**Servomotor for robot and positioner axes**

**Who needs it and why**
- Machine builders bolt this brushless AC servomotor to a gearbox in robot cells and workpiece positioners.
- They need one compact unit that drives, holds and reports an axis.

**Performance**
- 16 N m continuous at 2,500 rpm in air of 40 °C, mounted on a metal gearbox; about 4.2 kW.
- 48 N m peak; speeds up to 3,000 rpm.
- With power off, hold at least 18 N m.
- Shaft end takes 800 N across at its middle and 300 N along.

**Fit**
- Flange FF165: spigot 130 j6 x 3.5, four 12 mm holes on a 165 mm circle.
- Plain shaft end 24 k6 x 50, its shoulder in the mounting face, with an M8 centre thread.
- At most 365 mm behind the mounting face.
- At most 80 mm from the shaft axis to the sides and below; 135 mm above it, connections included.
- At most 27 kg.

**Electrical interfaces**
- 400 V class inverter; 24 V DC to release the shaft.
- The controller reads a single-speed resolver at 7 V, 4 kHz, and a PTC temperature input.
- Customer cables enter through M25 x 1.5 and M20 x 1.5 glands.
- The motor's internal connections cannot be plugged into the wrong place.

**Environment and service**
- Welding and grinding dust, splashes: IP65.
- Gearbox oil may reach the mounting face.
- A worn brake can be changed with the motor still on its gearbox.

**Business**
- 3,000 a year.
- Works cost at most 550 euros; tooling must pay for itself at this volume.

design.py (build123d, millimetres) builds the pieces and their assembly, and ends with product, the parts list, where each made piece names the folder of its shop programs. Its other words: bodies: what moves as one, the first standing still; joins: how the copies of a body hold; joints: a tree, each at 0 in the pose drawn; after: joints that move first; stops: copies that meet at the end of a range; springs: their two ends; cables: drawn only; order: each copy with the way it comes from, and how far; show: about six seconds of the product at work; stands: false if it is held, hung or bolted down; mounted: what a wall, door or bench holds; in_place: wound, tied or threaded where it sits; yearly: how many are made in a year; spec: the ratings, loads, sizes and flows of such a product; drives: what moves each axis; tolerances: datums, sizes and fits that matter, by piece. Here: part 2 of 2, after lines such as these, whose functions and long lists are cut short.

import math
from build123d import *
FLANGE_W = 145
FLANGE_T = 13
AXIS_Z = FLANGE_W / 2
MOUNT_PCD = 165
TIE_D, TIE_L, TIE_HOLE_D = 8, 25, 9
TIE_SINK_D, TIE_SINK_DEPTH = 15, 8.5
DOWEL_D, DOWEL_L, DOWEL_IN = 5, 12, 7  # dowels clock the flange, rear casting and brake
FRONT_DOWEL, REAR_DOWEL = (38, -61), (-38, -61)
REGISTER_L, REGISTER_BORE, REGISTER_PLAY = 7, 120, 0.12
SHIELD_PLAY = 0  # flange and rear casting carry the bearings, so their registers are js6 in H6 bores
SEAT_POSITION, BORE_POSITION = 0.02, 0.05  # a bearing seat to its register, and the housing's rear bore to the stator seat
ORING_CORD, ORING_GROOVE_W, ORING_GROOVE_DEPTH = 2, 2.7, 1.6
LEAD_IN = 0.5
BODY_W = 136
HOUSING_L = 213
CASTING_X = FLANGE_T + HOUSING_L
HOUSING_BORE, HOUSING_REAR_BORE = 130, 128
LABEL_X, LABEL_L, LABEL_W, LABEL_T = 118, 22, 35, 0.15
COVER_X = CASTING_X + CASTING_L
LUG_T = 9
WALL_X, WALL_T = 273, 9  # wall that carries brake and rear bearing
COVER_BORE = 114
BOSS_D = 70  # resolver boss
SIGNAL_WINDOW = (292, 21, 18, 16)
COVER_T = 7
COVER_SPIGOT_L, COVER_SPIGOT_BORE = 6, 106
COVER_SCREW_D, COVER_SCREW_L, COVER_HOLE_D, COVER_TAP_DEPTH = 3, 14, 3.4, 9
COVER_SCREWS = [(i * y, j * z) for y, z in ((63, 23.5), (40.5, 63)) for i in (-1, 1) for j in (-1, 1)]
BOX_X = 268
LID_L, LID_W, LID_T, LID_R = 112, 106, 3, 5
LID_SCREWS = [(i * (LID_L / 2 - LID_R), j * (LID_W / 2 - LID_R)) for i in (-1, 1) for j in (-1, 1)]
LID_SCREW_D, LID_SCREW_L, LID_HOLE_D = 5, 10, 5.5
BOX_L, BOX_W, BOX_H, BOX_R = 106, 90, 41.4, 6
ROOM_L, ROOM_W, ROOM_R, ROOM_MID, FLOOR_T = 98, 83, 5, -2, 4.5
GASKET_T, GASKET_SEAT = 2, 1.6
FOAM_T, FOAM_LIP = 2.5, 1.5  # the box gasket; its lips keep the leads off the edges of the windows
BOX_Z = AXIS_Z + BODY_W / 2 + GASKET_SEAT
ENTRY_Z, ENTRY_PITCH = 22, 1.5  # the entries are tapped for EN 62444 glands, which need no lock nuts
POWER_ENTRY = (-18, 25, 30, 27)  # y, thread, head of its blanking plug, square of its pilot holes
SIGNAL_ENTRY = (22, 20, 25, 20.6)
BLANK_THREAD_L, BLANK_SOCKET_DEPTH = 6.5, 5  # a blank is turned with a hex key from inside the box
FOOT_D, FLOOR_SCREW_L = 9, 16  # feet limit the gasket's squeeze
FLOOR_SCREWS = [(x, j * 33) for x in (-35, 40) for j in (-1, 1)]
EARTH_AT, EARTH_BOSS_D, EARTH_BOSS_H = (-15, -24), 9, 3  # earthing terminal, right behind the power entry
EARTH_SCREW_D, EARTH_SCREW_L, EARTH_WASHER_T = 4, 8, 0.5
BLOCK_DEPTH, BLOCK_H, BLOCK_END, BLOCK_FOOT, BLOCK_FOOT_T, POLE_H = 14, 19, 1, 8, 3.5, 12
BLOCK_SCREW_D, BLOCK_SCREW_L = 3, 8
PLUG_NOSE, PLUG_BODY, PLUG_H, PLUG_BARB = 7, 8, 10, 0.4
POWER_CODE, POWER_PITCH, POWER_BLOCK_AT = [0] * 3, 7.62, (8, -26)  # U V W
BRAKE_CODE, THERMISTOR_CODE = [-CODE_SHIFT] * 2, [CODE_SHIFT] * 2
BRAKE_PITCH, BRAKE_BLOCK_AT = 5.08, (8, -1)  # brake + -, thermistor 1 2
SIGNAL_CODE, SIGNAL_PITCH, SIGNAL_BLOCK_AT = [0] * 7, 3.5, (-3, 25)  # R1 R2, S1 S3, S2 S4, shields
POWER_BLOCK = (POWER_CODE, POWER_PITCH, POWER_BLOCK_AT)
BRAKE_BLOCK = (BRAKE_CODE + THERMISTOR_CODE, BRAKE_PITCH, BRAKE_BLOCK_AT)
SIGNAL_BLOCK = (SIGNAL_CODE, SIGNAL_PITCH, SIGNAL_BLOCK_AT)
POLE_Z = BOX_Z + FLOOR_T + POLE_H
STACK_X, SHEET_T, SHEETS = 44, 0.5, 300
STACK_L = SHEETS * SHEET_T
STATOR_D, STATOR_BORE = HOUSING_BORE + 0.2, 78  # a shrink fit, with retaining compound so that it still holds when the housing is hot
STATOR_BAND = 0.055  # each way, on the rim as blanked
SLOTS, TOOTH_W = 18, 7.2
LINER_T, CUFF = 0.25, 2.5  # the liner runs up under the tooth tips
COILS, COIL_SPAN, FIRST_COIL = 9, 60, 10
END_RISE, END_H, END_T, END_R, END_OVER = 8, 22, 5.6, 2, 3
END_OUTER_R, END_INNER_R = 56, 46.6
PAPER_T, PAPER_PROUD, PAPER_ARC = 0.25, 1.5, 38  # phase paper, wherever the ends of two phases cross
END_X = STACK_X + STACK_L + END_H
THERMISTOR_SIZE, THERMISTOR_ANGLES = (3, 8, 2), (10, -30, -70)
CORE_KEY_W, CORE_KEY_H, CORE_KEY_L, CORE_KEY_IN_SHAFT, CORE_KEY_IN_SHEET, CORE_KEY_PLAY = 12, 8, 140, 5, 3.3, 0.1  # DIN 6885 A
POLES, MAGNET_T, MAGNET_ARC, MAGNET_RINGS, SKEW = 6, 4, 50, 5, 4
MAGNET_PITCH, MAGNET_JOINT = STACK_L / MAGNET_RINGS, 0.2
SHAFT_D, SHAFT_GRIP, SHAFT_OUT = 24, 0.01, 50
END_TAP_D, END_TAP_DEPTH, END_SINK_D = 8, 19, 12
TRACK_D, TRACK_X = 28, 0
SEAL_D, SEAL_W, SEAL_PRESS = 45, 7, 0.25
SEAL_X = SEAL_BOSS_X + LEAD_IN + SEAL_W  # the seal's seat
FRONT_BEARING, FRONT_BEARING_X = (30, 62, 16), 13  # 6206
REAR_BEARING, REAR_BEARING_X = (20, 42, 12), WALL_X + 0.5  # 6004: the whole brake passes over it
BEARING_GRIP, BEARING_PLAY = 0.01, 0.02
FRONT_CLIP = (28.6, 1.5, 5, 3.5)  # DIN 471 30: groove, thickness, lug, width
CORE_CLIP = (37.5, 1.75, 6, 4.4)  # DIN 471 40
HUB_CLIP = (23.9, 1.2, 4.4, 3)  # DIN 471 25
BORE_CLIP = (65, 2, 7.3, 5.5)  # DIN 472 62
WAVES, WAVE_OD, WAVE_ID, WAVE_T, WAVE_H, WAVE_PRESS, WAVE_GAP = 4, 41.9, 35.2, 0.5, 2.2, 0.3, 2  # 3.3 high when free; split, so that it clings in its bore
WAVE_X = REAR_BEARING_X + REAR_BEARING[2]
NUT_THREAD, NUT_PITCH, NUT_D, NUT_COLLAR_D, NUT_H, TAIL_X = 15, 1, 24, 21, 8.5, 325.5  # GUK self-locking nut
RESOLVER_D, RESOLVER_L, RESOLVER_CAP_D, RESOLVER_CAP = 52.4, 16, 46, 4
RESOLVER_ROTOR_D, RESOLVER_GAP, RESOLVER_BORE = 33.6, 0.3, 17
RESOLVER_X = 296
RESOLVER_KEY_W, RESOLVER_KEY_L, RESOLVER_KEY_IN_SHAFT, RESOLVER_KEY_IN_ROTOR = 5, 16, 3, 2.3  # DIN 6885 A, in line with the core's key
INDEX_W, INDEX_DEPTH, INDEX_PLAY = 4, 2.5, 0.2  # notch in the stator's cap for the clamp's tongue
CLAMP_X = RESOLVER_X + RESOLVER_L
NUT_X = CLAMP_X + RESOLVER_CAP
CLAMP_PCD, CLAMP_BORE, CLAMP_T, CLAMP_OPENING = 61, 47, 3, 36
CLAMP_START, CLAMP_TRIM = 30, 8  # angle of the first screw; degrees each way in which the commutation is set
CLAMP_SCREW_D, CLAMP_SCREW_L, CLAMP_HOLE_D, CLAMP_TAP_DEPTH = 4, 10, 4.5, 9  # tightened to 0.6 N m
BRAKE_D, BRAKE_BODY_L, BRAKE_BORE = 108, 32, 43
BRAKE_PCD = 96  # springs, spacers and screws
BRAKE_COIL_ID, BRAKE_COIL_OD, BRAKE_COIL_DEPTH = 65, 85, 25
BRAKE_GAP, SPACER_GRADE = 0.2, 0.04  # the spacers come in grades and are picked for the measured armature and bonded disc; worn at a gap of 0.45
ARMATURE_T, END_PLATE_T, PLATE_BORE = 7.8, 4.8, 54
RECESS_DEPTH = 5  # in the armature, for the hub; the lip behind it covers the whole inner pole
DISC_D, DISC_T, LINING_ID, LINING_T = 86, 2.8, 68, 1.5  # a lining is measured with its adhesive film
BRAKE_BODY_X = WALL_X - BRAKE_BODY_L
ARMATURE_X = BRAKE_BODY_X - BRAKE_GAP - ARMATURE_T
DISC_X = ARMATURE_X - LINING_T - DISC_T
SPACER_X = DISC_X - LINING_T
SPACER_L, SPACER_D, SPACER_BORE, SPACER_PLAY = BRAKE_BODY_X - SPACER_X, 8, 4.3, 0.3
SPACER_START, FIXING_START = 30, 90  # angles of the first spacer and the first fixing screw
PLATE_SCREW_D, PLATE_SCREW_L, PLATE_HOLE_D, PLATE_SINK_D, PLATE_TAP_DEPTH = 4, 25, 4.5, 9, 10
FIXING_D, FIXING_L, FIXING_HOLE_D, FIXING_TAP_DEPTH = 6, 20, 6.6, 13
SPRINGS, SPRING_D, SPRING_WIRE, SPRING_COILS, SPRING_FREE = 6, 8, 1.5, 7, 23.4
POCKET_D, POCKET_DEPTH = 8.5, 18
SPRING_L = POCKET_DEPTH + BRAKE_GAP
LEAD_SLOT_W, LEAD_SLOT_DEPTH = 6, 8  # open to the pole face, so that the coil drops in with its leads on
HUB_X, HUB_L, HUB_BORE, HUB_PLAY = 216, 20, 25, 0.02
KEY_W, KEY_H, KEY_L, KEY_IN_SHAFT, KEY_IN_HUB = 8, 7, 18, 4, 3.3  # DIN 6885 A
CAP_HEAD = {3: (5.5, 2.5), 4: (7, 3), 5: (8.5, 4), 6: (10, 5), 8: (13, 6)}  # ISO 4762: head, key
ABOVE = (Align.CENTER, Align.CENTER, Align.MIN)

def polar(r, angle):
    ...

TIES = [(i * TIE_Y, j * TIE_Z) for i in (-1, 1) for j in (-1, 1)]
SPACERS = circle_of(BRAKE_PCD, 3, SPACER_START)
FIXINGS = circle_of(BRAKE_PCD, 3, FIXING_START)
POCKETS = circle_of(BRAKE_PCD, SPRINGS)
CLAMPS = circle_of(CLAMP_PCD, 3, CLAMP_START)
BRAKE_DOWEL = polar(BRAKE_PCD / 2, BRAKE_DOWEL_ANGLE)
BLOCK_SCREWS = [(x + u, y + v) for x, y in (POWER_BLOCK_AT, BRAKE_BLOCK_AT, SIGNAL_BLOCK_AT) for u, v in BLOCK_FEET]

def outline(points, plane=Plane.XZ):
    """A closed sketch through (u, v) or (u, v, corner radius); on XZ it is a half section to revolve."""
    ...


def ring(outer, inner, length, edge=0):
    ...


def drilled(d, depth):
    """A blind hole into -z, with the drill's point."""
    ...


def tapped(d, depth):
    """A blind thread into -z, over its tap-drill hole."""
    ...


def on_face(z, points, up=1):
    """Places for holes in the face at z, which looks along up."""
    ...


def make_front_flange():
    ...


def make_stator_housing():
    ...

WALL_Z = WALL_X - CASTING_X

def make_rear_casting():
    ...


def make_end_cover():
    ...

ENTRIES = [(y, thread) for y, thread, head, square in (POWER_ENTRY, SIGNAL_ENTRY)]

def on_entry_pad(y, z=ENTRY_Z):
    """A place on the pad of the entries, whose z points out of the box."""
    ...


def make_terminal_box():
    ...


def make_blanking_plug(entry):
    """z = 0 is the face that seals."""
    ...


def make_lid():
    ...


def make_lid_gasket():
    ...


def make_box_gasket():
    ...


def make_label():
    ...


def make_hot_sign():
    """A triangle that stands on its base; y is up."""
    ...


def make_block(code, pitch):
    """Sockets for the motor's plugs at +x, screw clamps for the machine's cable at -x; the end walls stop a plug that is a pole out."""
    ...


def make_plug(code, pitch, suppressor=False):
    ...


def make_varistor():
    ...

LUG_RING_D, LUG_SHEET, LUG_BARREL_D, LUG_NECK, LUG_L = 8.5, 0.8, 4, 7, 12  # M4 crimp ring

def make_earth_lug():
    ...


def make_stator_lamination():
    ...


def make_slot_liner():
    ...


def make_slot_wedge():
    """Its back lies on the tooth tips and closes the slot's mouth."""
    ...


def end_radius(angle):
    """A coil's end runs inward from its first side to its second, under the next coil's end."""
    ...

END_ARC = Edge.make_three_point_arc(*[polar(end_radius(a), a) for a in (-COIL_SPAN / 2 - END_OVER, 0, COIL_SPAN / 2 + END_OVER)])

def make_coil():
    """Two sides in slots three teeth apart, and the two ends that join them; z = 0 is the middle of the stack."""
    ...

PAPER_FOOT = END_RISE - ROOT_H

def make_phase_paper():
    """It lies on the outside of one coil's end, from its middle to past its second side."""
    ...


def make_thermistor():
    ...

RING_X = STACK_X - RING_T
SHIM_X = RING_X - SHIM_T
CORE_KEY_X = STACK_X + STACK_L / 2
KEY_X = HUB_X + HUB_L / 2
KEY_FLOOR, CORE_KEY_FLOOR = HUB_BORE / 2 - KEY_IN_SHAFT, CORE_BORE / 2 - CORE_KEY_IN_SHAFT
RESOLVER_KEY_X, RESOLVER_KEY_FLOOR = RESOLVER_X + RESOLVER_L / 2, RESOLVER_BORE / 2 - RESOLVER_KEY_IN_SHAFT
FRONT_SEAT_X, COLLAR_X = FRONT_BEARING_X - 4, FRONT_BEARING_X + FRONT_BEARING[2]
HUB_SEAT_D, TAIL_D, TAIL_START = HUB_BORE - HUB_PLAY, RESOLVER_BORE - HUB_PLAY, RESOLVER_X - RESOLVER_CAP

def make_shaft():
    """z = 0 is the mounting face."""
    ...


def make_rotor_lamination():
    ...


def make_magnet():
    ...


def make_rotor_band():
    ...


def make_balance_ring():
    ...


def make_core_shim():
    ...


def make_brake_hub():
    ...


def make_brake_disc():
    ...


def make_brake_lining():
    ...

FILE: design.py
def make_brake_body():
    """The magnet: z = 0 is its pole face."""
    with BuildPart() as body:
        add(ring(BRAKE_D - REGISTER_PLAY, BRAKE_BORE, BRAKE_BODY_L, LEAD_IN))
        add(ring(BRAKE_COIL_OD, BRAKE_COIL_ID, BRAKE_COIL_DEPTH), mode=Mode.SUBTRACT)
        with Locations(*POCKETS):
            Cylinder(POCKET_D / 2, POCKET_DEPTH, align=ABOVE, mode=Mode.SUBTRACT)
        with Locations(*on_face(0, SPACERS, -1)):
            add(tapped(PLATE_SCREW_D, PLATE_TAP_DEPTH), mode=Mode.SUBTRACT)
        with Locations(*on_face(BRAKE_BODY_L, FIXINGS)):
            add(tapped(FIXING_D, FIXING_TAP_DEPTH), mode=Mode.SUBTRACT)
        with Locations(*on_face(BRAKE_BODY_L, [BRAKE_DOWEL])):
            add(drilled(DOWEL_D, DOWEL_IN + 1), mode=Mode.SUBTRACT)
        with Locations((0, BRAKE_COIL_OD / 2 - 1, 0)):
            Box(LEAD_SLOT_W, BRAKE_D / 2, LEAD_SLOT_DEPTH, align=(Align.CENTER, Align.MIN, Align.MIN), mode=Mode.SUBTRACT)
    return body.part


def make_brake_coil():
    return ring(BRAKE_COIL_OD - 0.1, BRAKE_COIL_ID + 0.1, BRAKE_COIL_DEPTH - 1)


def make_armature():
    """z = 0 is the face that the lining rubs."""
    with BuildPart() as plate:
        with BuildSketch():
            Circle(BRAKE_D / 2 - 0.5)
            Circle(BRAKE_BORE / 2, mode=Mode.SUBTRACT)
            with PolarLocations(BRAKE_PCD / 2 + SPACER_D, len(SPACERS), SPACER_START):
                SlotCenterToCenter(2 * SPACER_D, SPACER_D + SPACER_PLAY, mode=Mode.SUBTRACT)
        extrude(amount=ARMATURE_T)
        Cylinder(PLATE_BORE / 2, RECESS_DEPTH, align=ABOVE, mode=Mode.SUBTRACT)
    return plate.part


def make_end_plate():
    with BuildPart() as plate:
        add(ring(BRAKE_D - 1, PLATE_BORE, END_PLATE_T))
        with Locations(*on_face(0, SPACERS, -1)):
            CounterSinkHole(PLATE_HOLE_D / 2, PLATE_SINK_D / 2, counter_sink_angle=90)
    return plate.part


def make_spacer():
    return ring(SPACER_D, SPACER_BORE, SPACER_L, 0.3)


def make_brake_spring():
    return ring(SPRING_D, SPRING_D - 2 * SPRING_WIRE, SPRING_L)


# ---------------------------------------------------------------- resolver clamp

def make_resolver_clamp():
    """A horseshoe, open at the top for the leads; its tongue carries the stator round as far as its slots allow."""
    with BuildPart() as clamp:
        with BuildSketch() as shoe:
            Circle(BOSS_D / 2)
            Circle(CLAMP_BORE / 2, mode=Mode.SUBTRACT)
            Rectangle(CLAMP_OPENING, BOSS_D, align=(Align.CENTER, Align.MIN), mode=Mode.SUBTRACT)
            fillet(shoe.vertices().filter_by_position(Axis.Y, 1, BOSS_D), 1.5)
            with Locations((0, -CLAMP_BORE / 2)):
                RectangleRounded(INDEX_W - INDEX_PLAY, 2 * INDEX_DEPTH, 0.5)
            with BuildLine(mode=Mode.PRIVATE) as slot:
                CenterArc((0, 0), CLAMP_PCD / 2, -CLAMP_TRIM, 2 * CLAMP_TRIM)
            with PolarLocations(0, len(CLAMPS), CLAMP_START):
                SlotArc(slot.edge(), CLAMP_HOLE_D, mode=Mode.SUBTRACT)
        extrude(amount=CLAMP_T)
    return clamp.part


# ---------------------------------------------------------------- bought units and standard parts

def make_resolver_stator():
    with BuildPart() as stator:
        add(ring(RESOLVER_D, RESOLVER_CAP_D - 4, RESOLVER_L, 0.3))
        with Locations((0, 0, -RESOLVER_CAP)):
            add(ring(RESOLVER_CAP_D, RESOLVER_ROTOR_D + 2 * RESOLVER_GAP, RESOLVER_L + 2 * RESOLVER_CAP, LEAD_IN))
        with Locations((0, -RESOLVER_CAP_D / 2, RESOLVER_L)):
            Box(INDEX_W, 2 * INDEX_DEPTH, RESOLVER_CAP, align=ABOVE, mode=Mode.SUBTRACT)
    return stator.part


def make_resolver_rotor():
    length = RESOLVER_L + 2 * RESOLVER_CAP
    with BuildPart() as rotor:
        add(ring(RESOLVER_ROTOR_D, RESOLVER_BORE, length, 0.2))
        Box(RESOLVER_KEY_W + HUB_PLAY, RESOLVER_BORE / 2 + RESOLVER_KEY_IN_ROTOR, length, align=(Align.CENTER, Align.MIN, Align.MIN), mode=Mode.SUBTRACT)
    return rotor.part


def make_bearing_ring(size, outer):
    """The outer ring carries the two seals and the row of balls, which runs in the inner ring's groove."""
    bore, d, width = size
    part = bore + 0.32 * (d - bore)
    with BuildPart() as race:
        add(ring(d, part + 0.6, width, 0.5) if outer else ring(part, bore, width, 0.5))
        with Locations((0, 0, width / 2)):
            Torus((bore + d) / 4, 0.15 * (d - bore) - 0.05 * outer, mode=Mode.ADD if outer else Mode.SUBTRACT)
        if outer:
            with Locations((0, 0, 0), (0, 0, width - 0.6)):
                Cylinder(d / 2 - 0.13 * (d - bore), 0.6, align=ABOVE, mode=Mode.SUBTRACT)
    return race.part


def make_shaft_seal():
    """The air side is z = 0; the lip is drawn as it sits on the shaft."""
    r, h, w = TRACK_D / 2, (SEAL_D + SEAL_PRESS - TRACK_D) / 2, SEAL_W
    case = [(0.93, 0), (1, 0.1), (1, 0.9), (0.93, 1), (0.76, 1), (0.72, 0.95), (0.72, 0.28)]
    lip = [(0.3, 0.28), (0.25, 0.42), (0.3, 0.56), (0.3, 0.76), (0.36, 0.8), (0.36, 0.88), (0.3, 0.95), (0.23, 0.95), (0, 0.72), (0.205, 0.28), (0.22, 0)]
    with BuildPart() as seal:
        revolve(outline([(r + a * h, b * w) for a, b in case] + [(r + a * w, b * w) for a, b in lip]), Axis.Z)
        with Locations((0, 0, 0.66 * w)):
            Torus(r + 0.34 * w, 0.07 * w)  # garter spring
    return seal.part


def make_oring(bore):
    """Seated in its groove for that bore, which squeezes it by a fifth."""
    with BuildPart() as oring:
        Torus(bore / 2 - ORING_GROOVE_DEPTH + ORING_CORD / 2, ORING_CORD / 2)
    return oring.part


def make_shaft_circlip(floor, t, lug, b):
    inner, across = floor / 2, 4.1
    with BuildPart() as clip:
        with BuildSketch():
            with Locations((0, 0.2 * b)):
                Circle(inner + 0.8 * b)
            with Locations((-across, -0.6 * inner), (across, -0.6 * inner)):
                Rectangle(4, inner + lug, align=(Align.CENTER, Align.MAX))
            Circle(inner + lug, mode=Mode.INTERSECT)
            Circle(inner, mode=Mode.SUBTRACT)
            Rectangle(2 * across - 4, inner + 2 * lug, align=(Align.CENTER, Align.MAX), mode=Mode.SUBTRACT)
            with Locations(*[(j * across, -math.sqrt((inner + lug - 2) ** 2 - across ** 2)) for j in (-1, 1)]):
                Circle(1, mode=Mode.SUBTRACT)
        extrude(amount=t)
    return clip.part


def make_bore_circlip(floor, t, lug, b):
    outer, across = floor / 2, 6.5
    with BuildPart() as clip:
        with BuildSketch():
            Circle(outer + b)
            with Locations((0, -0.2 * b)):
                Circle(outer - 0.8 * b, mode=Mode.SUBTRACT)
            with Locations((0, -outer)):
                Rectangle(2 * across + 5, 2 * lug)
            Circle(outer, mode=Mode.INTERSECT)
            Rectangle(2 * across - 5, 2 * outer, align=(Align.CENTER, Align.MAX), mode=Mode.SUBTRACT)
            with Locations((-across, lug - outer - 2.5), (across, lug - outer - 2.5)):
                Circle(1.25, mode=Mode.SUBTRACT)
        extrude(amount=t)
    return clip.part


def make_wave_washer():
    rise = (WAVE_H + WAVE_PRESS - WAVE_T) / 2
    wave = lambda d: Edge.make_spline([(*polar(d / 2, a), rise + rise * math.cos(math.radians(WAVES * a))) for a in range(0, 360, 9)], periodic=True)
    with BuildPart() as washer:
        extrude(Face.make_surface_from_curves(wave(WAVE_ID), wave(WAVE_OD)), amount=WAVE_T, dir=(0, 0, 1))
        Box(WAVE_GAP, WAVE_OD, 2 * WAVE_H, align=(Align.CENTER, Align.MIN, Align.MIN), mode=Mode.SUBTRACT)
    return washer.part


def make_key(length, width, height):
    with BuildPart() as key:
        with BuildSketch():
            SlotOverall(length, width)
        extrude(amount=height)
        chamfer(key.faces().filter_by(Plane.XY).edges(), 0.3)
    return key.part


def make_lock_nut():
    with BuildPart() as nut:
        add(ring(NUT_D, NUT_THREAD, 0.6 * NUT_H, 0.3))
        with PolarLocations(NUT_D / 2, 4):
            Box(2.6, 4, NUT_H, align=ABOVE, mode=Mode.SUBTRACT)
        add(ring(NUT_COLLAR_D, NUT_THREAD, NUT_H, 0.3))  # holds the nylon insert
    return nut.part


def make_earth_washer():
    with BuildPart() as washer:
        add(ring(2 * EARTH_SCREW_D, EARTH_SCREW_D + 0.3, EARTH_WASHER_T))
        with PolarLocations(EARTH_SCREW_D, 11):
            Box(2, 0.4, EARTH_WASHER_T, align=ABOVE, mode=Mode.SUBTRACT)
    return washer.part


def make_dowel():
    with BuildPart() as dowel:
        Cylinder(DOWEL_D / 2, DOWEL_L, align=ABOVE)
        chamfer(dowel.edges().filter_by(GeomType.CIRCLE), LEAD_IN)
    return dowel.part


def make_cap_screw(d, length):
    head, key = CAP_HEAD[d]
    tip = min(0.12 * d, 0.6)
    with BuildPart() as screw:
        revolve(outline([(0, -length), (d / 2 - tip, -length), (d / 2, tip - length), (d / 2, 0), (head / 2, 0), (head / 2, 0.9 * d), (head / 2 - 0.08 * d, d), (0, d)]), Axis.Z)
        with BuildSketch(Plane.XY.offset(d)):
            RegularPolygon(key / 2, 6, major_radius=False)
        extrude(amount=-0.55 * d, mode=Mode.SUBTRACT)
    return screw.part


def make_countersunk_screw(d, length):
    with BuildPart() as screw:
        revolve(outline([(0, -length), (0.4 * d, -length), (d / 2, 0.1 * d - length), (d / 2, -0.62 * d), (1.12 * d, 0), (0, 0)]), Axis.Z)
        with BuildSketch():
            RegularPolygon(0.31 * d, 6, major_radius=False)
        extrude(amount=-0.4 * d, mode=Mode.SUBTRACT)
    return screw.part


# ---------------------------------------------------------------- places

def axial(x, at=(0, 0), turn=0, way=1):
    """A place at station x, off the axis by at, whose z points to the rear (way 1) or to the front (way -1)."""
    return Pos(x, 0, AXIS_Z) * Location(Plane.YZ) * Pos(*at) * Rot(0, 0, turn) * Rot(0 if way > 0 else 180, 0, 0)


def in_box(at=(0, 0), z=0, turn=0):
    return Pos(BOX_X + at[0], at[1], BOX_Z + z) * Rot(0, 0, turn)


def pole_y(block, pole):
    """Across that block, counted from the near side."""
    code, pitch, (x, y) = block
    return y + (pole - (len(code) - 1) / 2) * pitch


def plugged(block, pole):
    """The place of a plug whose middle is at that pole."""
    return in_box((block[2][0] + BLOCK_DEPTH / 2, pole_y(block, pole)), FLOOR_T + POLE_H)


COIL_ANGLES = [FIRST_COIL + k * 360 / COILS for k in range(COILS)]
SLOT_ANGLES = [k * 360 / SLOTS for k in range(SLOTS)]
PAPER_XS = (STACK_X - END_H - PAPER_PROUD, STACK_X + STACK_L + PAPER_FOOT)
PAPER_TURN = math.degrees(math.atan2(-END_ARC.arc_center.Y, end_radius(0) - END_ARC.arc_center.X))
MAGNET_PLACES = [(STACK_X + k * MAGNET_PITCH, pole * 360 / POLES + (k - MAGNET_RINGS // 2) * SKEW) for k in range(MAGNET_RINGS) for pole in range(POLES)]
DOWEL_OUT = DOWEL_L - DOWEL_IN - 1

if __name__ == "__main__":
    stator_sheet, rotor_sheet, liner, wedge, coil, magnet = make_stator_lamination(), make_rotor_lamination(), make_slot_liner(), make_slot_wedge(), make_coil(), make_magnet()
    balance_ring, lining, spacer, spring, thermistor, dowel = make_balance_ring(), make_brake_lining(), make_spacer(), make_brake_spring(), make_thermistor(), make_dowel()
    paper, sign = make_phase_paper(), make_hot_sign()
    tie_screw, cover_screw = make_cap_screw(TIE_D, TIE_L), make_cap_screw(COVER_SCREW_D, COVER_SCREW_L)
    lid_screw, floor_screw = make_cap_screw(LID_SCREW_D, LID_SCREW_L), make_cap_screw(LID_SCREW_D, FLOOR_SCREW_L)
    block_screw, clamp_screw = make_cap_screw(BLOCK_SCREW_D, BLOCK_SCREW_L), make_cap_screw(CLAMP_SCREW_D, CLAMP_SCREW_L)
    fixing_screw, plate_screw = make_cap_screw(FIXING_D, FIXING_L), make_countersunk_screw(PLATE_SCREW_D, PLATE_SCREW_L)
    assembly = Compound(children=[
        axial(FLANGE_T) * make_stator_housing(),  # Stator housing-1
        axial(0) * make_front_flange(),  # Front flange-1
        axial(CASTING_X) * make_rear_casting(),  # Rear casting-1
        axial(COVER_X) * make_end_cover(),  # End cover-1
        *[axial(TIE_SINK_DEPTH, at, way=-1) * tie_screw for at in TIES],  # Frame screw
        *[axial(CASTING_X + LUG_T, at) * tie_screw for at in TIES],  # Frame screw
        *[axial(COVER_X + COVER_T, at) * cover_screw for at in COVER_SCREWS],  # Cover screw
        axial(FLANGE_T - DOWEL_OUT, FRONT_DOWEL) * dowel,  # Dowel-1
        axial(CASTING_X + DOWEL_OUT, REAR_DOWEL, way=-1) * dowel,  # Dowel-2
        axial(WALL_X + DOWEL_OUT, BRAKE_DOWEL, way=-1) * dowel,  # Dowel-3
        axial(FLANGE_T + REGISTER_L / 2) * make_oring(HOUSING_BORE),  # Flange O-ring-1
        axial(CASTING_X - REGISTER_L / 2) * make_oring(HOUSING_REAR_BORE),  # Casting O-ring-1
        axial(COVER_X - COVER_SPIGOT_L / 2) * make_oring(COVER_BORE),  # Cover O-ring-1
        axial(SEAL_X, way=-1) * make_shaft_seal(),  # Shaft seal-1
        Pos(LABEL_X, 0, AXIS_Z + BODY_W / 2) * make_label(),  # Label-1
        *[Pos(LABEL_X, 0, AXIS_Z) * Rot(0, 0, turn) * Pos(0, -BODY_W / 2, 0) * Rot(90, 0, 0) * sign for turn in (0, 180)],  # Hot sign
        *[axial(STACK_X + k * SHEET_T) * stator_sheet for k in range(SHEETS)],  # Stator lamination
        *[axial(STACK_X - CUFF, turn=a) * liner for a in SLOT_ANGLES],  # Slot liner
        *[axial(STACK_X - CUFF, turn=a) * wedge for a in SLOT_ANGLES],  # Slot wedge
        *[axial(STACK_X + STACK_L / 2, turn=a) * coil for a in COIL_ANGLES],  # Coil
        *[axial(x, turn=a) * Pos(END_ARC.arc_center) * Rot(0, 0, PAPER_TURN) * paper for x in PAPER_XS for a in COIL_ANGLES],  # Phase paper
        *[axial(END_X, polar(end_radius(0), a), a) * thermistor for a in THERMISTOR_ANGLES],  # Thermistor
        axial(0) * make_shaft(),  # Shaft-1
        *[axial(STACK_X + k * SHEET_T) * rotor_sheet for k in range(SHEETS)],  # Rotor lamination
        *[axial(x, turn=a) * magnet for x, a in MAGNET_PLACES],  # Magnet
        axial(STACK_X) * make_rotor_band(),  # Rotor band-1
        *[axial(x) * balance_ring for x in (RING_X, STACK_X + STACK_L)],  # Balance ring
        axial(CORE_KEY_X, (0, CORE_KEY_FLOOR)) * Location(Plane.ZX) * make_key(CORE_KEY_L, CORE_KEY_W, CORE_KEY_H),  # Core key-1
        axial(SHIM_X) * make_core_shim(),  # Core shim-1
        axial(SHIM_X - CORE_CLIP[1]) * make_shaft_circlip(*CORE_CLIP),  # Core circlip-1
        axial(FRONT_BEARING_X) * make_bearing_ring(FRONT_BEARING, False),  # Front bearing inner ring-1
        axial(FRONT_BEARING_X) * make_bearing_ring(FRONT_BEARING, True),  # Front bearing outer ring-1
        axial(REAR_BEARING_X) * make_bearing_ring(REAR_BEARING, False),  # Rear bearing inner ring-1
        axial(REAR_BEARING_X) * make_bearing_ring(REAR_BEARING, True),  # Rear bearing outer ring-1
        axial(FRONT_BEARING_X - FRONT_CLIP[1]) * make_shaft_circlip(*FRONT_CLIP),  # Bearing circlip-1
        axial(COLLAR_X) * make_bore_circlip(*BORE_CLIP),  # Bore circlip-1
        axial(WAVE_X - WAVE_PRESS / 2) * make_wave_washer(),  # Wave washer-1
        axial(KEY_X, (0, KEY_FLOOR)) * Location(Plane.ZX) * make_key(KEY_L, KEY_W, KEY_H),  # Key-1
        axial(HUB_X, turn=90) * make_brake_hub(),  # Brake hub-1
        axial(HUB_X + HUB_L) * make_shaft_circlip(*HUB_CLIP),  # Hub circlip-1
        axial(DISC_X, turn=90) * make_brake_disc(),  # Brake disc-1
        *[axial(x) * lining for x in (SPACER_X, DISC_X + DISC_T)],  # Brake lining
        axial(BRAKE_BODY_X) * make_brake_body(),  # Brake body-1
        axial(BRAKE_BODY_X + 1) * make_brake_coil(),  # Brake coil-1
        axial(ARMATURE_X) * make_armature(),  # Armature-1
        axial(SPACER_X - END_PLATE_T) * make_end_plate(),  # End plate-1
        *[axial(SPACER_X, at) * spacer for at in SPACERS],  # Spacer
        *[axial(SPACER_X - END_PLATE_T, at, way=-1) * plate_screw for at in SPACERS],  # Plate screw
        *[axial(BRAKE_BODY_X - BRAKE_GAP, at) * spring for at in POCKETS],  # Brake spring
        *[axial(WALL_X + WALL_T, at) * fixing_screw for at in FIXINGS],  # Brake screw
        axial(RESOLVER_X) * make_resolver_stator(),  # Resolver stator-1
        axial(TAIL_START) * make_resolver_rotor(),  # Resolver rotor-1
        axial(RESOLVER_KEY_X, (0, RESOLVER_KEY_FLOOR)) * Location(Plane.ZX) * make_key(RESOLVER_KEY_L, RESOLVER_KEY_W, RESOLVER_KEY_W),  # Resolver key-1
        axial(NUT_X) * make_lock_nut(),  # Lock nut-1
        axial(CLAMP_X) * make_resolver_clamp(),  # Resolver clamp-1
        *[axial(CLAMP_X + CLAMP_T, at) * clamp_screw for at in CLAMPS],  # Clamp screw
        in_box(z=-(GASKET_SEAT + FOAM_T) / 2) * make_box_gasket(),  # Box gasket-1
        in_box() * make_terminal_box(),  # Terminal box-1
        *[in_box(at, FLOOR_T) * floor_screw for at in FLOOR_SCREWS],  # Box screw
        in_box() * on_entry_pad(POWER_ENTRY[0]) * make_blanking_plug(POWER_ENTRY),  # Power blank-1
        in_box() * on_entry_pad(SIGNAL_ENTRY[0]) * make_blanking_plug(SIGNAL_ENTRY),  # Signal blank-1
        in_box(POWER_BLOCK_AT, FLOOR_T) * make_block(POWER_CODE, POWER_PITCH),  # Power block-1
        in_box(BRAKE_BLOCK_AT, FLOOR_T) * make_block(BRAKE_CODE + THERMISTOR_CODE, BRAKE_PITCH),  # Brake block-1
        in_box(SIGNAL_BLOCK_AT, FLOOR_T) * make_block(SIGNAL_CODE, SIGNAL_PITCH),  # Signal block-1
        *[in_box(at, FLOOR_T + BLOCK_FOOT_T) * block_screw for at in BLOCK_SCREWS],  # Block screw
        plugged(POWER_BLOCK, 1) * make_plug(POWER_CODE, POWER_PITCH),  # Power plug-1
        plugged(BRAKE_BLOCK, 0.5) * make_plug(BRAKE_CODE, BRAKE_PITCH, True),  # Brake plug-1
        plugged(BRAKE_BLOCK, 2.5) * make_plug(THERMISTOR_CODE, BRAKE_PITCH),  # Thermistor plug-1
        plugged(BRAKE_BLOCK, 0.5) * Pos(PLUG_BODY / 2, 0, 0) * make_varistor(),  # Varistor-1
        plugged(SIGNAL_BLOCK, 3) * make_plug(SIGNAL_CODE, SIGNAL_PITCH),  # Resolver plug-1
        in_box(EARTH_AT, FLOOR_T + EARTH_BOSS_H, 180) * make_earth_lug(),  # Earth lug-1
        in_box(EARTH_AT, FLOOR_T + EARTH_BOSS_H + LUG_SHEET) * make_earth_washer(),  # Earth washer-1
        in_box(EARTH_AT, FLOOR_T + EARTH_BOSS_H + LUG_SHEET + EARTH_WASHER_T) * make_cap_screw(EARTH_SCREW_D, EARTH_SCREW_L),  # Earth screw-1
        in_box(z=BOX_H - GASKET_SEAT) * make_lid_gasket(),  # Lid gasket-1
        in_box(z=BOX_H) * make_lid(),  # Lid-1
        *[in_box(at, BOX_H + LID_T) * lid_screw for at in LID_SCREWS],  # Lid screw
    ])


# ---------------------------------------------------------------- wiring

AHEAD, BACK, UP, DOWN = (-1, 0, 0), (1, 0, 0), (0, 0, 1), (0, 0, -1)
BEND_R = 10  # of every lead
RISER_X = 238  # the stator's leads are laced round to the top, and rise through the window
PHASE_R, PHASE_X, PHASE_YS, PHASE_LOOP_Z = 56.2, END_X + 1.5, (-7.5, -4, -0.5), BOX_Z + 38.5
THIN_R, THIN_YS, THIN_LOOP_Z = 58.6, (3.5, 6), BOX_Z + 36
BRAKE_LEAD_X = BRAKE_BODY_X + LEAD_SLOT_DEPTH / 2


def spot(x, r, angle):
    y, z = polar(r, angle)
    return x, y, AXIS_Z + z


def along(curve, steps):
    """Points and directions on a curve(t) that gives x, radius and angle for t from 0 to 1."""
    at = lambda t: Vector(spot(*curve(t)))
    return [(tuple(at(k / steps)), tuple((at(k / steps + 1e-4) - at(k / steps - 1e-4)).normalized())) for k in range(steps + 1)]


def wire(d, colour, spots):
    return {"d": d, "finish": f"{colour} plastic", "through": [["frame", list(point), list(way)] for point, way in spots]}


def plug_back(block, pole):
    return BOX_X + block[2][0] + BLOCK_DEPTH / 2 + PLUG_BODY, pole_y(block, pole), POLE_Z


def loop(x, y, top, block, pole):
    """Up from the window at x and y, back over the block, and round into that pole."""
    back, pole_at, low = plug_back(block, pole)
    return [((x, y, top - BEND_R), UP), ((x + BEND_R, y, top), BACK), ((back, pole_at, top), BACK),
            ((back + (top - low) / 2, pole_at, (top + low) / 2), DOWN), ((back, pole_at, low), AHEAD)]


def to_window(x, r, angle, y):
    """From angle round the end winding at x, back through the register, and up at y."""
    top = math.degrees(math.acos(y / r))
    turn = top - math.copysign(math.degrees(BEND_R / r), top - angle)
    run = [(spot(END_X - 1, r, angle), BACK)] if abs(top - angle) < math.degrees(BEND_R / r) else along(lambda t: (x, r, angle + (turn - angle) * t), 4)
    z = spot(0, r, top)[2]
    return run + [((RISER_X - BEND_R, y, z), BACK), ((RISER_X, y, z + BEND_R), UP)]


def phase_lead(pole):
    return to_window(PHASE_X, PHASE_R, COIL_ANGLES[4 - pole] - COIL_SPAN / 2 - END_OVER, PHASE_YS[pole]) + loop(RISER_X, PHASE_YS[pole], PHASE_LOOP_Z, POWER_BLOCK, pole)


def link(start, end, r_start, r_end, rise=4):
    """A sleeved wire that arches over the phase papers from one coil end to another."""
    return along(lambda t: (END_X + rise * (1 - (2 * t - 1) ** 4), r_start + (r_end - r_start) * t, start + (end - start) * t), 8)


def brake_lead(pole):
    y = (pole - 0.5) * LEAD_SLOT_W / 3
    return [((BRAKE_LEAD_X, y, AXIS_Z + BRAKE_COIL_OD / 2), UP)] + loop(BRAKE_LEAD_X, y, THIN_LOOP_Z, BRAKE_BLOCK, pole)


def resolver_lead(k, pole):
    """The lead that lies k pitches from the first, from the resolver's cap to that pole."""
    x, y, start, out = SIGNAL_WINDOW[0], SIGNAL_WINDOW[1] + (k - 1) * SIGNAL_PITCH, CLAMP_X + RESOLVER_CAP / 2, AXIS_Z + BOSS_D / 2 - 3
    y0 = (k + 2) * SIGNAL_PITCH
    return [((start, y0, AXIS_Z + math.sqrt((RESOLVER_CAP_D / 2) ** 2 - y0 * y0)), UP), ((start, y0, out), UP),
            (((start + x) / 2, (y0 + y) / 2, out + BEND_R + 1), tuple(Vector(x - start, y - y0, 0).normalized())), ((x, y, out + 2 * BEND_R + 2), UP),
            ((x, y, POLE_Z - BEND_R), UP), (plug_back(SIGNAL_BLOCK, pole), AHEAD)]


BEAD_X, BEAD_R, BEAD_HALF = END_X + THERMISTOR_SIZE[2] / 2, end_radius(0), math.degrees(THERMISTOR_SIZE[1] / 2 / end_radius(0))
bead_link = lambda a, b: along(lambda t: (BEAD_X + 1.5 * (1 - (2 * t - 1) ** 4), BEAD_R, a - BEAD_HALF + (b - a + 2 * BEAD_HALF) * t), 4)
first_bead, last_bead = THERMISTOR_ANGLES[0] + BEAD_HALF, THERMISTOR_ANGLES[-1] - BEAD_HALF
BEAD_LEAD = along(lambda t: (BEAD_X + 1.5 * (1 - (1 - t) ** 4), BEAD_R + (THIN_R - BEAD_R) * t * t * (3 - 2 * t), first_bead + 25 * t), 4)[:-1]
BEAD_RETURN = along(lambda t: (BEAD_X, BEAD_R + (THIN_R - BEAD_R) * (1 - math.cos(math.pi * t)) / 2, last_bead - 4.5 * math.sin(math.pi * t)), 2)[:-1]

# Supplies, all from the robot controller and fused there; the power cable's M25 gland and the resolver cable's M20 gland take the place of the blanks:
#   motor       inverter, 400 V class, 10.1 A rated, 30 A peak; U V W in 2.5 mm2 from the power block to the three phases, in star
#   earth       the power cable's 2.5 mm2 core is crimped into the lug on the earth screw and passes no plug; the box's four bare feet bond it to the frame
#   brake       brake output, 24 V DC, 1.2 A; poles 1 and 2 of the brake block, varistor across them; the stop button cuts inverter and brake supply, and the springs close the brake
#   thermistors PTC input, 2.5 V, 1 mA; poles 3 and 4 of the brake block, three beads in series, one on each phase
#   resolver    measurement board, 7 V 4 kHz, 50 mA; excitation, sine and cosine in three shielded pairs from the signal block, their shields on its pole 7
# The loops in the box are the length that lets the leads be threaded through the window before the rear casting goes on; their crimped contacts click into the plugs afterwards
# The leads are laced into the end winding, which relieves their joints; the lacing is left off
CABLES = [
    *[wire(3, colour, phase_lead(pole)) for pole, colour in enumerate(("brown", "black", "grey"))],
    *[wire(2, "white", link(a + COIL_SPAN / 2, a + 720 / POLES - COIL_SPAN / 2, END_INNER_R, END_OUTER_R)) for a in COIL_ANGLES[2:8]],  # three coils in series
    *[wire(2, "white", link(FIRST_COIL + COIL_SPAN / 2 + j * 360 / COILS, FIRST_COIL + COIL_SPAN / 2, END_INNER_R, END_INNER_R)) for j in (-1, 1)],  # star point
    *[wire(1.6, colour, brake_lead(pole)) for pole, colour in enumerate(("red", "blue"))],
    wire(1, "yellow", BEAD_LEAD + to_window(BEAD_X + 1.5, THIN_R, first_bead + 25, THIN_YS[1]) + loop(RISER_X, THIN_YS[1], THIN_LOOP_Z, BRAKE_BLOCK, 3)),
    *[wire(1, "yellow", bead_link(a, b)) for a, b in zip(THERMISTOR_ANGLES, THERMISTOR_ANGLES[1:])],
    wire(1, "yellow", BEAD_RETURN + to_window(BEAD_X, THIN_R, last_bead, THIN_YS[0]) + loop(RISER_X, THIN_YS[0], THIN_LOOP_Z, BRAKE_BLOCK, 2)),
    *[wire(2.4, "grey", resolver_lead(k, 2 * k + 0.5)) for k in range(3)],
    wire(1, "white", resolver_lead(2.5, 6)),  # drain of the three shields
]


# ---------------------------------------------------------------- product

def copies(name, count, first=1):
    return [f"{name}-{k}" for k in range(first, first + count)]


def put(names, way, travel):
    return {"put": [names] if isinstance(names, str) else names, "from": list(way), "travel": travel}


def made(folder, material, finish, **more):
    return {"folder": folder, "material": material, "finish": finish, **more}


def bought(name, material, finish, grams, **more):
    return {"bought": name, "material": material, "finish": finish, "grams": grams, **more}


def cap_screw(d, length, finish="blackened steel"):
    return {"bought": f"ISO4762 M{d}x{length}", "finish": finish}


def blanking_plug(entry, grams):
    thread = {"male": True, "d": entry[1], "pitch": ENTRY_PITCH, "from": [0, 0, 0], "to": [0, 0, -BLANK_THREAD_L]}
    return bought(f"blanking plug M{entry[1]} x {ENTRY_PITCH}, plain flat head with sealing lip, IP66", "PA6", "#e4e7e4 plastic", grams, threads=[thread])


def shield(bore, face, way, seat_d, seat_z):
    """A bearing shield seats on its joint face and centres on the two lands of its register."""
    lands = [[(bore - SHIELD_PLAY) / 2, 0, face + way * z] for z in (2 * LEAD_IN, REGISTER_L - 2 * LEAD_IN)]
    return {"datums": [[BODY_W / 2 - 2 * LEAD_IN, 0, face], lands[0]],
            "features": [*[{"at": at, "size": "js6"} for at in lands], {"at": [seat_d / 2, 0, seat_z], "position": SEAT_POSITION}]}


def radial(angle):
    return (0, *polar(1, angle))


STATOR_SHEETS, ROTOR_SHEETS = copies("Stator lamination", SHEETS), copies("Rotor lamination", SHEETS)
LINERS, WEDGES, WINDING, MAGNETS = copies("Slot liner", SLOTS), copies("Slot wedge", SLOTS), copies("Coil", COILS), copies("Magnet", len(MAGNET_PLACES))
PAPERS = copies("Phase paper", 2 * COILS)
RESOLVER = "frameless resolver size 21, single speed, keyed bore, 7 V 4 kHz, ratio 0.5"
FRONT_BALLS = "deep-groove ball bearing 6206-2RS C3, 30 x 62 x 16, FKM seals, polyurea grease"
REAR_BALLS = "deep-groove ball bearing 6004-2RS C3, 20 x 42 x 12, FKM seals, polyurea grease"

product = {
    "name": "Robot servomotor, 16 N m, with brake and resolver",
    "yearly": 3000,
    "pieces": {
        "Stator housing": made("stator_housing", "aluminium 6063-T6", "aluminium"),
        "Front flange": made("front_flange", "aluminium A356", "aluminium"),
        "Rear casting": made("rear_casting", "aluminium A356", "#c6c7bf cast aluminium"),
        "End cover": made("end_cover", "aluminium A380", "#c6c7bf cast aluminium"),
        "Terminal box": made("terminal_box", "aluminium A380", "cast aluminium"),
        "Lid": made("lid", "steel DC01", "#cbd060 zinc steel"),  # passivated yellow
        "Lid gasket": made("lid_gasket", "rubber NBR", "black rubber"),
        "Box gasket": made("box_gasket", "foam", "black rubber"),  # closed-cell EPDM
        "Stator lamination": made("stator_lamination", "electrical steel M400-50A", "steel"),
        "Rotor lamination": made("rotor_lamination", "electrical steel M400-50A", "steel"),
        # liners, wedges and phase papers are class F laminate: polyester film faced with aramid paper
        "Slot liner": made("slot_liner", "PET", "white plastic"),
        "Slot wedge": made("slot_wedge", "PET", "white plastic"),
        "Phase paper": made("phase_paper", "PET", "white plastic"),
        "Shaft": made("shaft", "alloy steel 42CrMo4", "bright steel"),
        "Balance ring": made("balance_ring", "brass C360", "brass"),
        "Brake hub": made("brake_hub", "steel C45", "bright steel"),
        "Brake disc": made("brake_disc", "steel C45", "steel"),
        "Brake body": made("brake_body", "mild steel S235", "zinc steel"),
        "Armature": made("armature", "mild steel S235", "bright steel"),
        "End plate": made("end_plate", "mild steel S235", "bright steel"),
        "Spacer": made("spacer", "free-cutting steel 11SMnPb30", "bright steel"),
        "Resolver clamp": made("resolver_clamp", "mild steel S235", "zinc steel"),
        "Brake spring": made("brake_spring", "spring steel", "steel"),
        "Coil": bought("enamelled copper wire, class H, 3 x 0.95 mm in hand, 24 turns, impregnated", "copper", "copper", 250),
        "Magnet": bought("sintered NdFeB arc magnet N38UH, R38 x R34 x 29.8, 50 degrees", "neodymium", "nickel", 28),  # magnetised on the rotor, rows north and south in turn
        "Rotor band": bought("glass banding tape with resin, 0.3 mm", "glass fibre", "#c8b56a plastic", 20),
        "Thermistor": bought("PTC thermistor 150 C, DIN 44081, in a sleeve", "ceramic", "black plastic", 0.3),
        "Brake coil": bought("potted brake coil 24 V 29 W, class F, flying leads from its rim", "copper", "copper", 300),
        "Brake lining": bought("asbestos-free friction lining 86 x 68 x 1.5 with adhesive film, ground to 0.02, static friction 0.35 at least", "friction lining", "#4a4038 plastic", 6.5),
        "Resolver stator": bought(RESOLVER, "steel", "steel", 160),
        "Resolver rotor": bought(RESOLVER, "steel", "steel", 100),
        "Front bearing inner ring": bought(FRONT_BALLS, "bearing steel 100Cr6", "bright steel", 65),
        "Front bearing outer ring": bought(FRONT_BALLS, "bearing steel 100Cr6", "bright steel", 135),
        "Rear bearing inner ring": bought(REAR_BALLS, "bearing steel 100Cr6", "bright steel", 23),
        "Rear bearing outer ring": bought(REAR_BALLS, "bearing steel 100Cr6", "bright steel", 46),
        "Bearing circlip": bought("shaft circlip DIN 471 30 x 1.5, groove 28.6 x 1.6", "spring steel", "blackened spring steel", 3.2),
        "Core circlip": bought("shaft circlip DIN 471 40 x 1.75, groove 37.5 x 1.85", "spring steel", "blackened spring steel", 6),
        "Hub circlip": bought("shaft circlip DIN 471 25 x 1.2, groove 23.9 x 1.3", "spring steel", "blackened spring steel", 1.8),
        "Bore circlip": bought("bore circlip DIN 472 62 x 2, groove 65 x 2.15", "spring steel", "blackened spring steel", 12),
        "Wave washer": bought("split wave spring washer for bearing 6004, 42 x 35.2 x 0.5, 4 waves, 3.3 free, 130 N at 2.2", "spring steel", "bright steel", 1.6, flexible=True),
        "Key": bought("parallel key DIN6885 A 8 x 7 x 18, steel C45", "steel C45", "bright steel", 7),
        "Core key": bought("parallel key DIN6885 A 12 x 8 x 140, steel C45", "steel C45", "bright steel", 103),
        "Resolver key": bought("parallel key DIN6885 A 5 x 5 x 16, steel C45", "steel C45", "bright steel", 3),
        "Core shim": bought("shim ring 40 x 50 x 1, steel, DIN 988", "steel", "bright steel", 5.5),
        "Lock nut": bought("self-locking slotted nut GUK M15x1, nylon insert", "steel", "zinc steel", 14, threads=[{"male": False, "d": NUT_THREAD, "pitch": NUT_PITCH, "from": [0, 0, 0], "to": [0, 0, NUT_H]}]),
        "Shaft seal": bought("rotary shaft seal 28 x 45 x 7, type A, FKM", "rubber FKM", "black rubber", 15),
        "Flange O-ring": bought("O-ring 126 x 2, FKM", "rubber FKM", "black rubber", 2.3),
        "Casting O-ring": bought("O-ring 124 x 2, FKM", "rubber FKM", "black rubber", 2.3),
        "Cover O-ring": bought("O-ring 110 x 2, FKM", "rubber FKM", "black rubber", 2),
        "Power blank": blanking_plug(POWER_ENTRY, 4.1),
        "Signal blank": blanking_plug(SIGNAL_ENTRY, 2.7),
        "Power block": bought("pluggable terminal block, 3 poles, 7.62 mm, coded, 4 mm2, 630 V 32 A, screw feet", "PA6 V0", "green plastic", 20),
        "Brake block": bought("pluggable terminal block, 4 poles, 5.08 mm, coded 2 left and 2 right, 320 V 12 A, screw feet", "PA6 V0", "green plastic", 14),
        "Signal block": bought("pluggable terminal block, 7 poles, 3.5 mm, coded, 160 V 8 A, screw feet", "PA6 V0", "green plastic", 14),
        "Power plug": bought("coded plug connector with crimp contacts, 3 poles, 7.62 mm, 630 V 32 A", "PA6 V0", "white plastic", 7),
        "Brake plug": bought("plug connector coded left, with crimp contacts, 2 poles with twin entries, 5.08 mm, 320 V 12 A", "PA6 V0", "red plastic", 2.5),
        "Thermistor plug": bought("plug connector coded right, with crimp contacts, 2 poles, 5.08 mm, 320 V 12 A", "PA6 V0", "yellow plastic", 2.5),
        "Resolver plug": bought("coded plug connector with crimp contacts, 7 poles, 3.5 mm, 160 V 8 A", "PA6 V0", "white plastic", 4.5),
        "Varistor": bought("disc varistor S10K30, 38 V DC", "ceramic", "blue plastic", 1),
        "Earth lug": bought("crimp ring terminal M4, bare, 1.5-2.5 mm2", "copper, tinned", "tin", 0.7),
        "Label": bought("adhesive polyester label 35 x 22", "PET", "white plastic", 0.2),
        "Hot sign": bought("adhesive polyester warning sign, hot surface, ISO 7010 W017, side 50, for 150 C", "PET", "yellow plastic", 0.2),
        "Earth washer": bought("serrated lock washer DIN 6798 A 4.3, 8 x 0.5", "spring steel", "zinc steel", 0.15),
        "Dowel": {"bought": f"ISO2338 {DOWEL_D}x{DOWEL_L}"},
        # all screws but those of the lid and the earth are set with locking compound
        "Frame screw": cap_screw(TIE_D, TIE_L),
        "Cover screw": cap_screw(COVER_SCREW_D, COVER_SCREW_L),
        "Lid screw": cap_screw(LID_SCREW_D, LID_SCREW_L),
        "Box screw": cap_screw(LID_SCREW_D, FLOOR_SCREW_L),
        "Brake screw": cap_screw(FIXING_D, FIXING_L),
        "Clamp screw": cap_screw(CLAMP_SCREW_D, CLAMP_SCREW_L),
        "Block screw": cap_screw(BLOCK_SCREW_D, BLOCK_SCREW_L, "zinc steel"),
        "Earth screw": cap_screw(EARTH_SCREW_D, EARTH_SCREW_L, "zinc steel"),
        "Plate screw": {"bought": f"ISO10642 M{PLATE_SCREW_D}x{PLATE_SCREW_L}"},
    },
    "bodies": {
        "frame": ["Stator housing-1"],
        "rotor": ["Shaft-1", *ROTOR_SHEETS, *MAGNETS, "Rotor band-1", *copies("Balance ring", 2), "Front bearing inner ring-1", "Rear bearing inner ring-1", "Bearing circlip-1",
                  "Core key-1", "Core shim-1", "Core circlip-1", "Key-1", "Brake hub-1", "Hub circlip-1", "Brake disc-1", *copies("Brake lining", 2), "Resolver key-1", "Resolver rotor-1", "Lock nut-1"],
        "armature": ["Armature-1"],
    },
    "joins": [
        # the laminations carry bonding varnish; the rotor core is pressed on over its key, and the stator is shrunk in hot, wetted with anaerobic retaining compound for 180 C
        *[[a, b, "glue"] for stack in (STATOR_SHEETS, ROTOR_SHEETS) for a, b in zip(stack, stack[1:])],
        *[[sheet, "Stator housing-1", "press"] for sheet in STATOR_SHEETS],
        *[[sheet, "Shaft-1", "press"] for sheet in ROTOR_SHEETS],
        # the impregnating resin bonds liners, wedges, coils, phase papers and thermistors
        *[[liner_name, STATOR_SHEETS[0], "glue"] for liner_name in LINERS],
        *[[WINDING[k], slot[(2 * k + side) % SLOTS], "glue"] for k in range(COILS) for side in (-1, 2) for slot in (LINERS, WEDGES)],
        *[[name, WINDING[k % COILS], "glue"] for k, name in enumerate(PAPERS)],
        *[[f"Thermistor-{n + 1}", WINDING[-n], "glue"] for n in range(len(THERMISTOR_ANGLES))],
        *[[name, ROTOR_SHEETS[k // POLES * SHEETS // MAGNET_RINGS + 1], "glue"] for k, name in enumerate(MAGNETS)],
        *[["Rotor band-1", name, "glue"] for name in MAGNETS],
        *[[name, "Shaft-1", "press"] for name in ("Balance ring-1", "Balance ring-2", "Front bearing inner ring-1", "Rear bearing inner ring-1")],
        ["Bearing circlip-1", "Shaft-1", "snap"], ["Core circlip-1", "Shaft-1", "snap"], ["Hub circlip-1", "Shaft-1", "snap"], ["Bore circlip-1", "Front flange-1", "snap"],
        ["Shaft seal-1", "Front flange-1", "press"],
        # dowels are m6 in reamed H7 holes, drawn at their nominal size, and shut in at both ends
        ["Dowel-1", "Stator housing-1", "press"], ["Dowel-2", "Stator housing-1", "press"], ["Dowel-3", "Brake body-1", "press"],
        ["Brake coil-1", "Brake body-1", "glue"], ["Brake lining-1", "Brake disc-1", "glue"], ["Brake lining-2", "Brake disc-1", "glue"],
        *[[f"{plug} plug-1", f"{block} block-1", "snap"] for plug, block in (("Power", "Power"), ("Brake", "Brake"), ("Thermistor", "Brake"), ("Resolver", "Signal"))],
        ["Varistor-1", "Brake plug-1", "crimp"],  # its legs sit in the plug's second pair of crimp contacts
        ["Label-1", "Stator housing-1", "glue"],
        *[[name, "Stator housing-1", "glue"] for name in copies("Hot sign", 2)],
    ],
    "joints": [
        {"name": "shaft", "type": "hinge", "on": "frame", "moves": "rotor", "at": [0, 0, AXIS_Z], "axis": [1, 0, 0], "after": {"brake": BRAKE_GAP}},
        {"name": "brake", "type": "slide", "on": "frame", "moves": "armature", "at": [ARMATURE_X, 0, AXIS_Z], "axis": [1, 0, 0], "range": [0, BRAKE_GAP]},
    ],
    "stops": [{"joint": "brake", "at": 0, "between": ["Armature-1", "Brake lining-2"]}, {"joint": "brake", "at": BRAKE_GAP, "between": ["Armature-1", "Brake body-1"]}],
    "springs": [{"copy": f"Brake spring-{k + 1}", "from": ["frame", [BRAKE_BODY_X + POCKET_DEPTH, y, AXIS_Z + z]], "to": ["armature", [BRAKE_BODY_X - BRAKE_GAP, y, AXIS_Z + z]]}
                for k, (y, z) in enumerate(POCKETS)],
    # 1.65 N m per ampere when warm, 3,000 rpm at most; six springs of 140 N hold 22 N m at a friction of 0.35
    # the brake coil at 140 C and 21.6 V pulls 1,950 N across the new gap, and 950 N across the worn one, where the springs give 800 N (880 at their upper limit)
    "drives": [{"joint": "shaft", "by": ["Coil-1", "Magnet-1"], "rated": 16, "peak": 48, "speed": 18000, "brake": True}],
    "cables": CABLES,
    "order": [
        put("Stator housing-1", UP, 150),
        {"group": "stator", "steps": [
            *[put(sheet, BACK, 10) for sheet in STATOR_SHEETS],
            put(LINERS, BACK, 160),
            *[{"put": [name], "in_place": "wound"} for name in WINDING],  # wound on a former and drawn in through the slot mouths
            put(WEDGES, BACK, 180),
            put(PAPERS[:COILS], AHEAD, 25), put(PAPERS[COILS:], BACK, 25),
            put(copies("Thermistor", 3), BACK, 10)]},
        put("@stator", AHEAD, 220),  # on a fixture that holds its leads at the top
        put("Dowel-1", AHEAD, 15), put("Dowel-2", BACK, 15),
        {"group": "rotor", "steps": [
            put("Shaft-1", UP, 50),
            put("Balance ring-2", AHEAD, 260), put("Core key-1", UP, 15),
            *[put(sheet, AHEAD, 255) for sheet in reversed(ROTOR_SHEETS)],
            put("Balance ring-1", AHEAD, 100), put("Core shim-1", AHEAD, 95), put("Core circlip-1", AHEAD, 95),
            *[put(name, radial(angle), 15) for name, (x, angle) in zip(MAGNETS, MAGNET_PLACES)],
            {"put": ["Rotor band-1"], "in_place": "wound"},
            put("Key-1", UP, 15), put("Brake hub-1", BACK, 115), put("Hub circlip-1", BACK, 95),
            put(["Rear bearing inner ring-1", "Rear bearing outer ring-1"], BACK, 60), put("Resolver key-1", UP, 15),
            {"group": "flange", "steps": [
                put("Front flange-1", UP, 50),
                put(["Front bearing inner ring-1", "Front bearing outer ring-1"], BACK, 30),
                put("Bore circlip-1", BACK, 15), put("Flange O-ring-1", BACK, 25)]},
            put("@flange", AHEAD, 90),
            put("Bearing circlip-1", AHEAD, 65)]},
        put("@rotor", AHEAD, 330),
        put(copies("Frame screw", 4), AHEAD, 35),
        # the brake is screwed into the casting and tested there; its disc is centred on a splined mandrel
        {"group": "casting", "steps": [
            put("Rear casting-1", UP, 50), put("Wave washer-1", AHEAD, 75),
            {"group": "brake", "steps": [
                put("Brake body-1", UP, 50), put("Dowel-3", BACK, 15), put("Brake coil-1", AHEAD, 30),
                put(copies("Brake spring", SPRINGS), AHEAD, 25), put(copies("Spacer", 3), AHEAD, 15), put("Armature-1", AHEAD, 20),
                {"group": "disc", "steps": [put("Brake disc-1", UP, 50), put("Brake lining-1", AHEAD, 10), put("Brake lining-2", BACK, 10)]},
                put("@disc", AHEAD, 15), put("End plate-1", AHEAD, 10), put(copies("Plate screw", 3), AHEAD, 30)]},
            put("@brake", AHEAD, 65), put(copies("Brake screw", 3), BACK, 65), put("Casting O-ring-1", AHEAD, 10)]},
        # it passes over the rear bearing, which guides it; with 24 V on the coil the disc floats, and finds the hub's teeth as the shaft is turned
        put("@casting", BACK, 110),
        put(copies("Frame screw", 4, 5), BACK, 110),
        put("Shaft seal-1", AHEAD, 65),
        put(["Resolver stator-1", "Resolver rotor-1"], BACK, 40), put("Lock nut-1", BACK, 15),
        # direct current from U to V holds the rotor while the clamp turns the resolver to its zero; then its screws are tightened
        put("Resolver clamp-1", BACK, 15), put(copies("Clamp screw", 3), BACK, 25),
        {"group": "cover", "steps": [put("End cover-1", UP, 50), put("Cover O-ring-1", AHEAD, 10)]},
        put("@cover", BACK, 20),
        put(copies("Cover screw", len(COVER_SCREWS)), BACK, 25),
        put("Box gasket-1", UP, 15), put("Terminal box-1", UP, 20), put(copies("Box screw", 4), UP, 55),
        put(["Power block-1", "Brake block-1", "Signal block-1"], UP, 45), put(copies("Block screw", len(BLOCK_SCREWS)), UP, 45),
        *[{"put": [f"{name} plug-1"], "path": [[PLUG_NOSE + 1, 0, 0], [0, 0, 45]]} for name in ("Power", "Brake", "Thermistor", "Resolver")],
        put("Varistor-1", UP, 35), put("Earth lug-1", UP, 40), put("Earth washer-1", UP, 40), put("Earth screw-1", UP, 45),
        put(["Power blank-1", "Signal blank-1"], AHEAD, 15),
        put("Lid gasket-1", UP, 10), put("Lid-1", UP, 15), put(copies("Lid screw", 4), UP, 20), put("Label-1", UP, 10),
        put("Hot sign-1", (0, -1, 0), 10), put("Hot sign-2", (0, 1, 0), 10),
    ],
    "show": [{"move": {"brake": BRAKE_GAP}, "seconds": 0.5}, {"move": {"shaft": 720}, "seconds": 3}, {"move": {"shaft": 360}, "seconds": 2}, {"move": {"brake": 0}, "seconds": 0.5}],
    "tolerances": {
        "Stator housing": {"datums": [[BODY_W / 2 - 2 * LEAD_IN, 0, 0], [HOUSING_BORE / 2, 0, REGISTER_L]],
                           "features": [{"at": [HOUSING_BORE / 2, 0, REGISTER_L], "size": "H6"}, {"at": [HOUSING_REAR_BORE / 2, 0, HOUSING_L - REGISTER_L], "size": "H6", "position": BORE_POSITION}]},
        "Stator lamination": {"features": [{"at": [STATOR_D / 2, 0, SHEET_T / 2], "size": [-STATOR_BAND, STATOR_BAND]}]},
        "Front flange": shield(HOUSING_BORE, FLANGE_T, 1, FRONT_BEARING[1], FRONT_BEARING_X + FRONT_BEARING[2] / 2),
        "Rear casting": shield(HOUSING_REAR_BORE, 0, -1, REAR_BEARING[1] + BEARING_PLAY, WALL_Z + REAR_BEARING[2] / 2),
    },
    "stands": False,
    "mounted": ["Front flange-1"],
    "spec": {
        "grams": 24000,
        "size": [380, FLANGE_W, None],
        "volts": 400, "watts": 4200,
        "mates": [["Front flange-1", f"PCD {MOUNT_PCD}"], ["Shaft-1", f"M{END_TAP_D}"], *[["Terminal box-1", f"M{thread}x{ENTRY_PITCH}"] for y, thread in ENTRIES]],
        "loads": [{"joint": "shaft", "newton_metres": 48}, {"on": "Shaft-1", "newtons": 800, "way": [0, 0, -1], "at": [-SHAFT_OUT / 2, 0, AXIS_Z]},
                  {"on": "Shaft-1", "newtons": 300, "way": [1, 0, 0], "at": [-SHAFT_OUT, 0, AXIS_Z]}],
    },
}
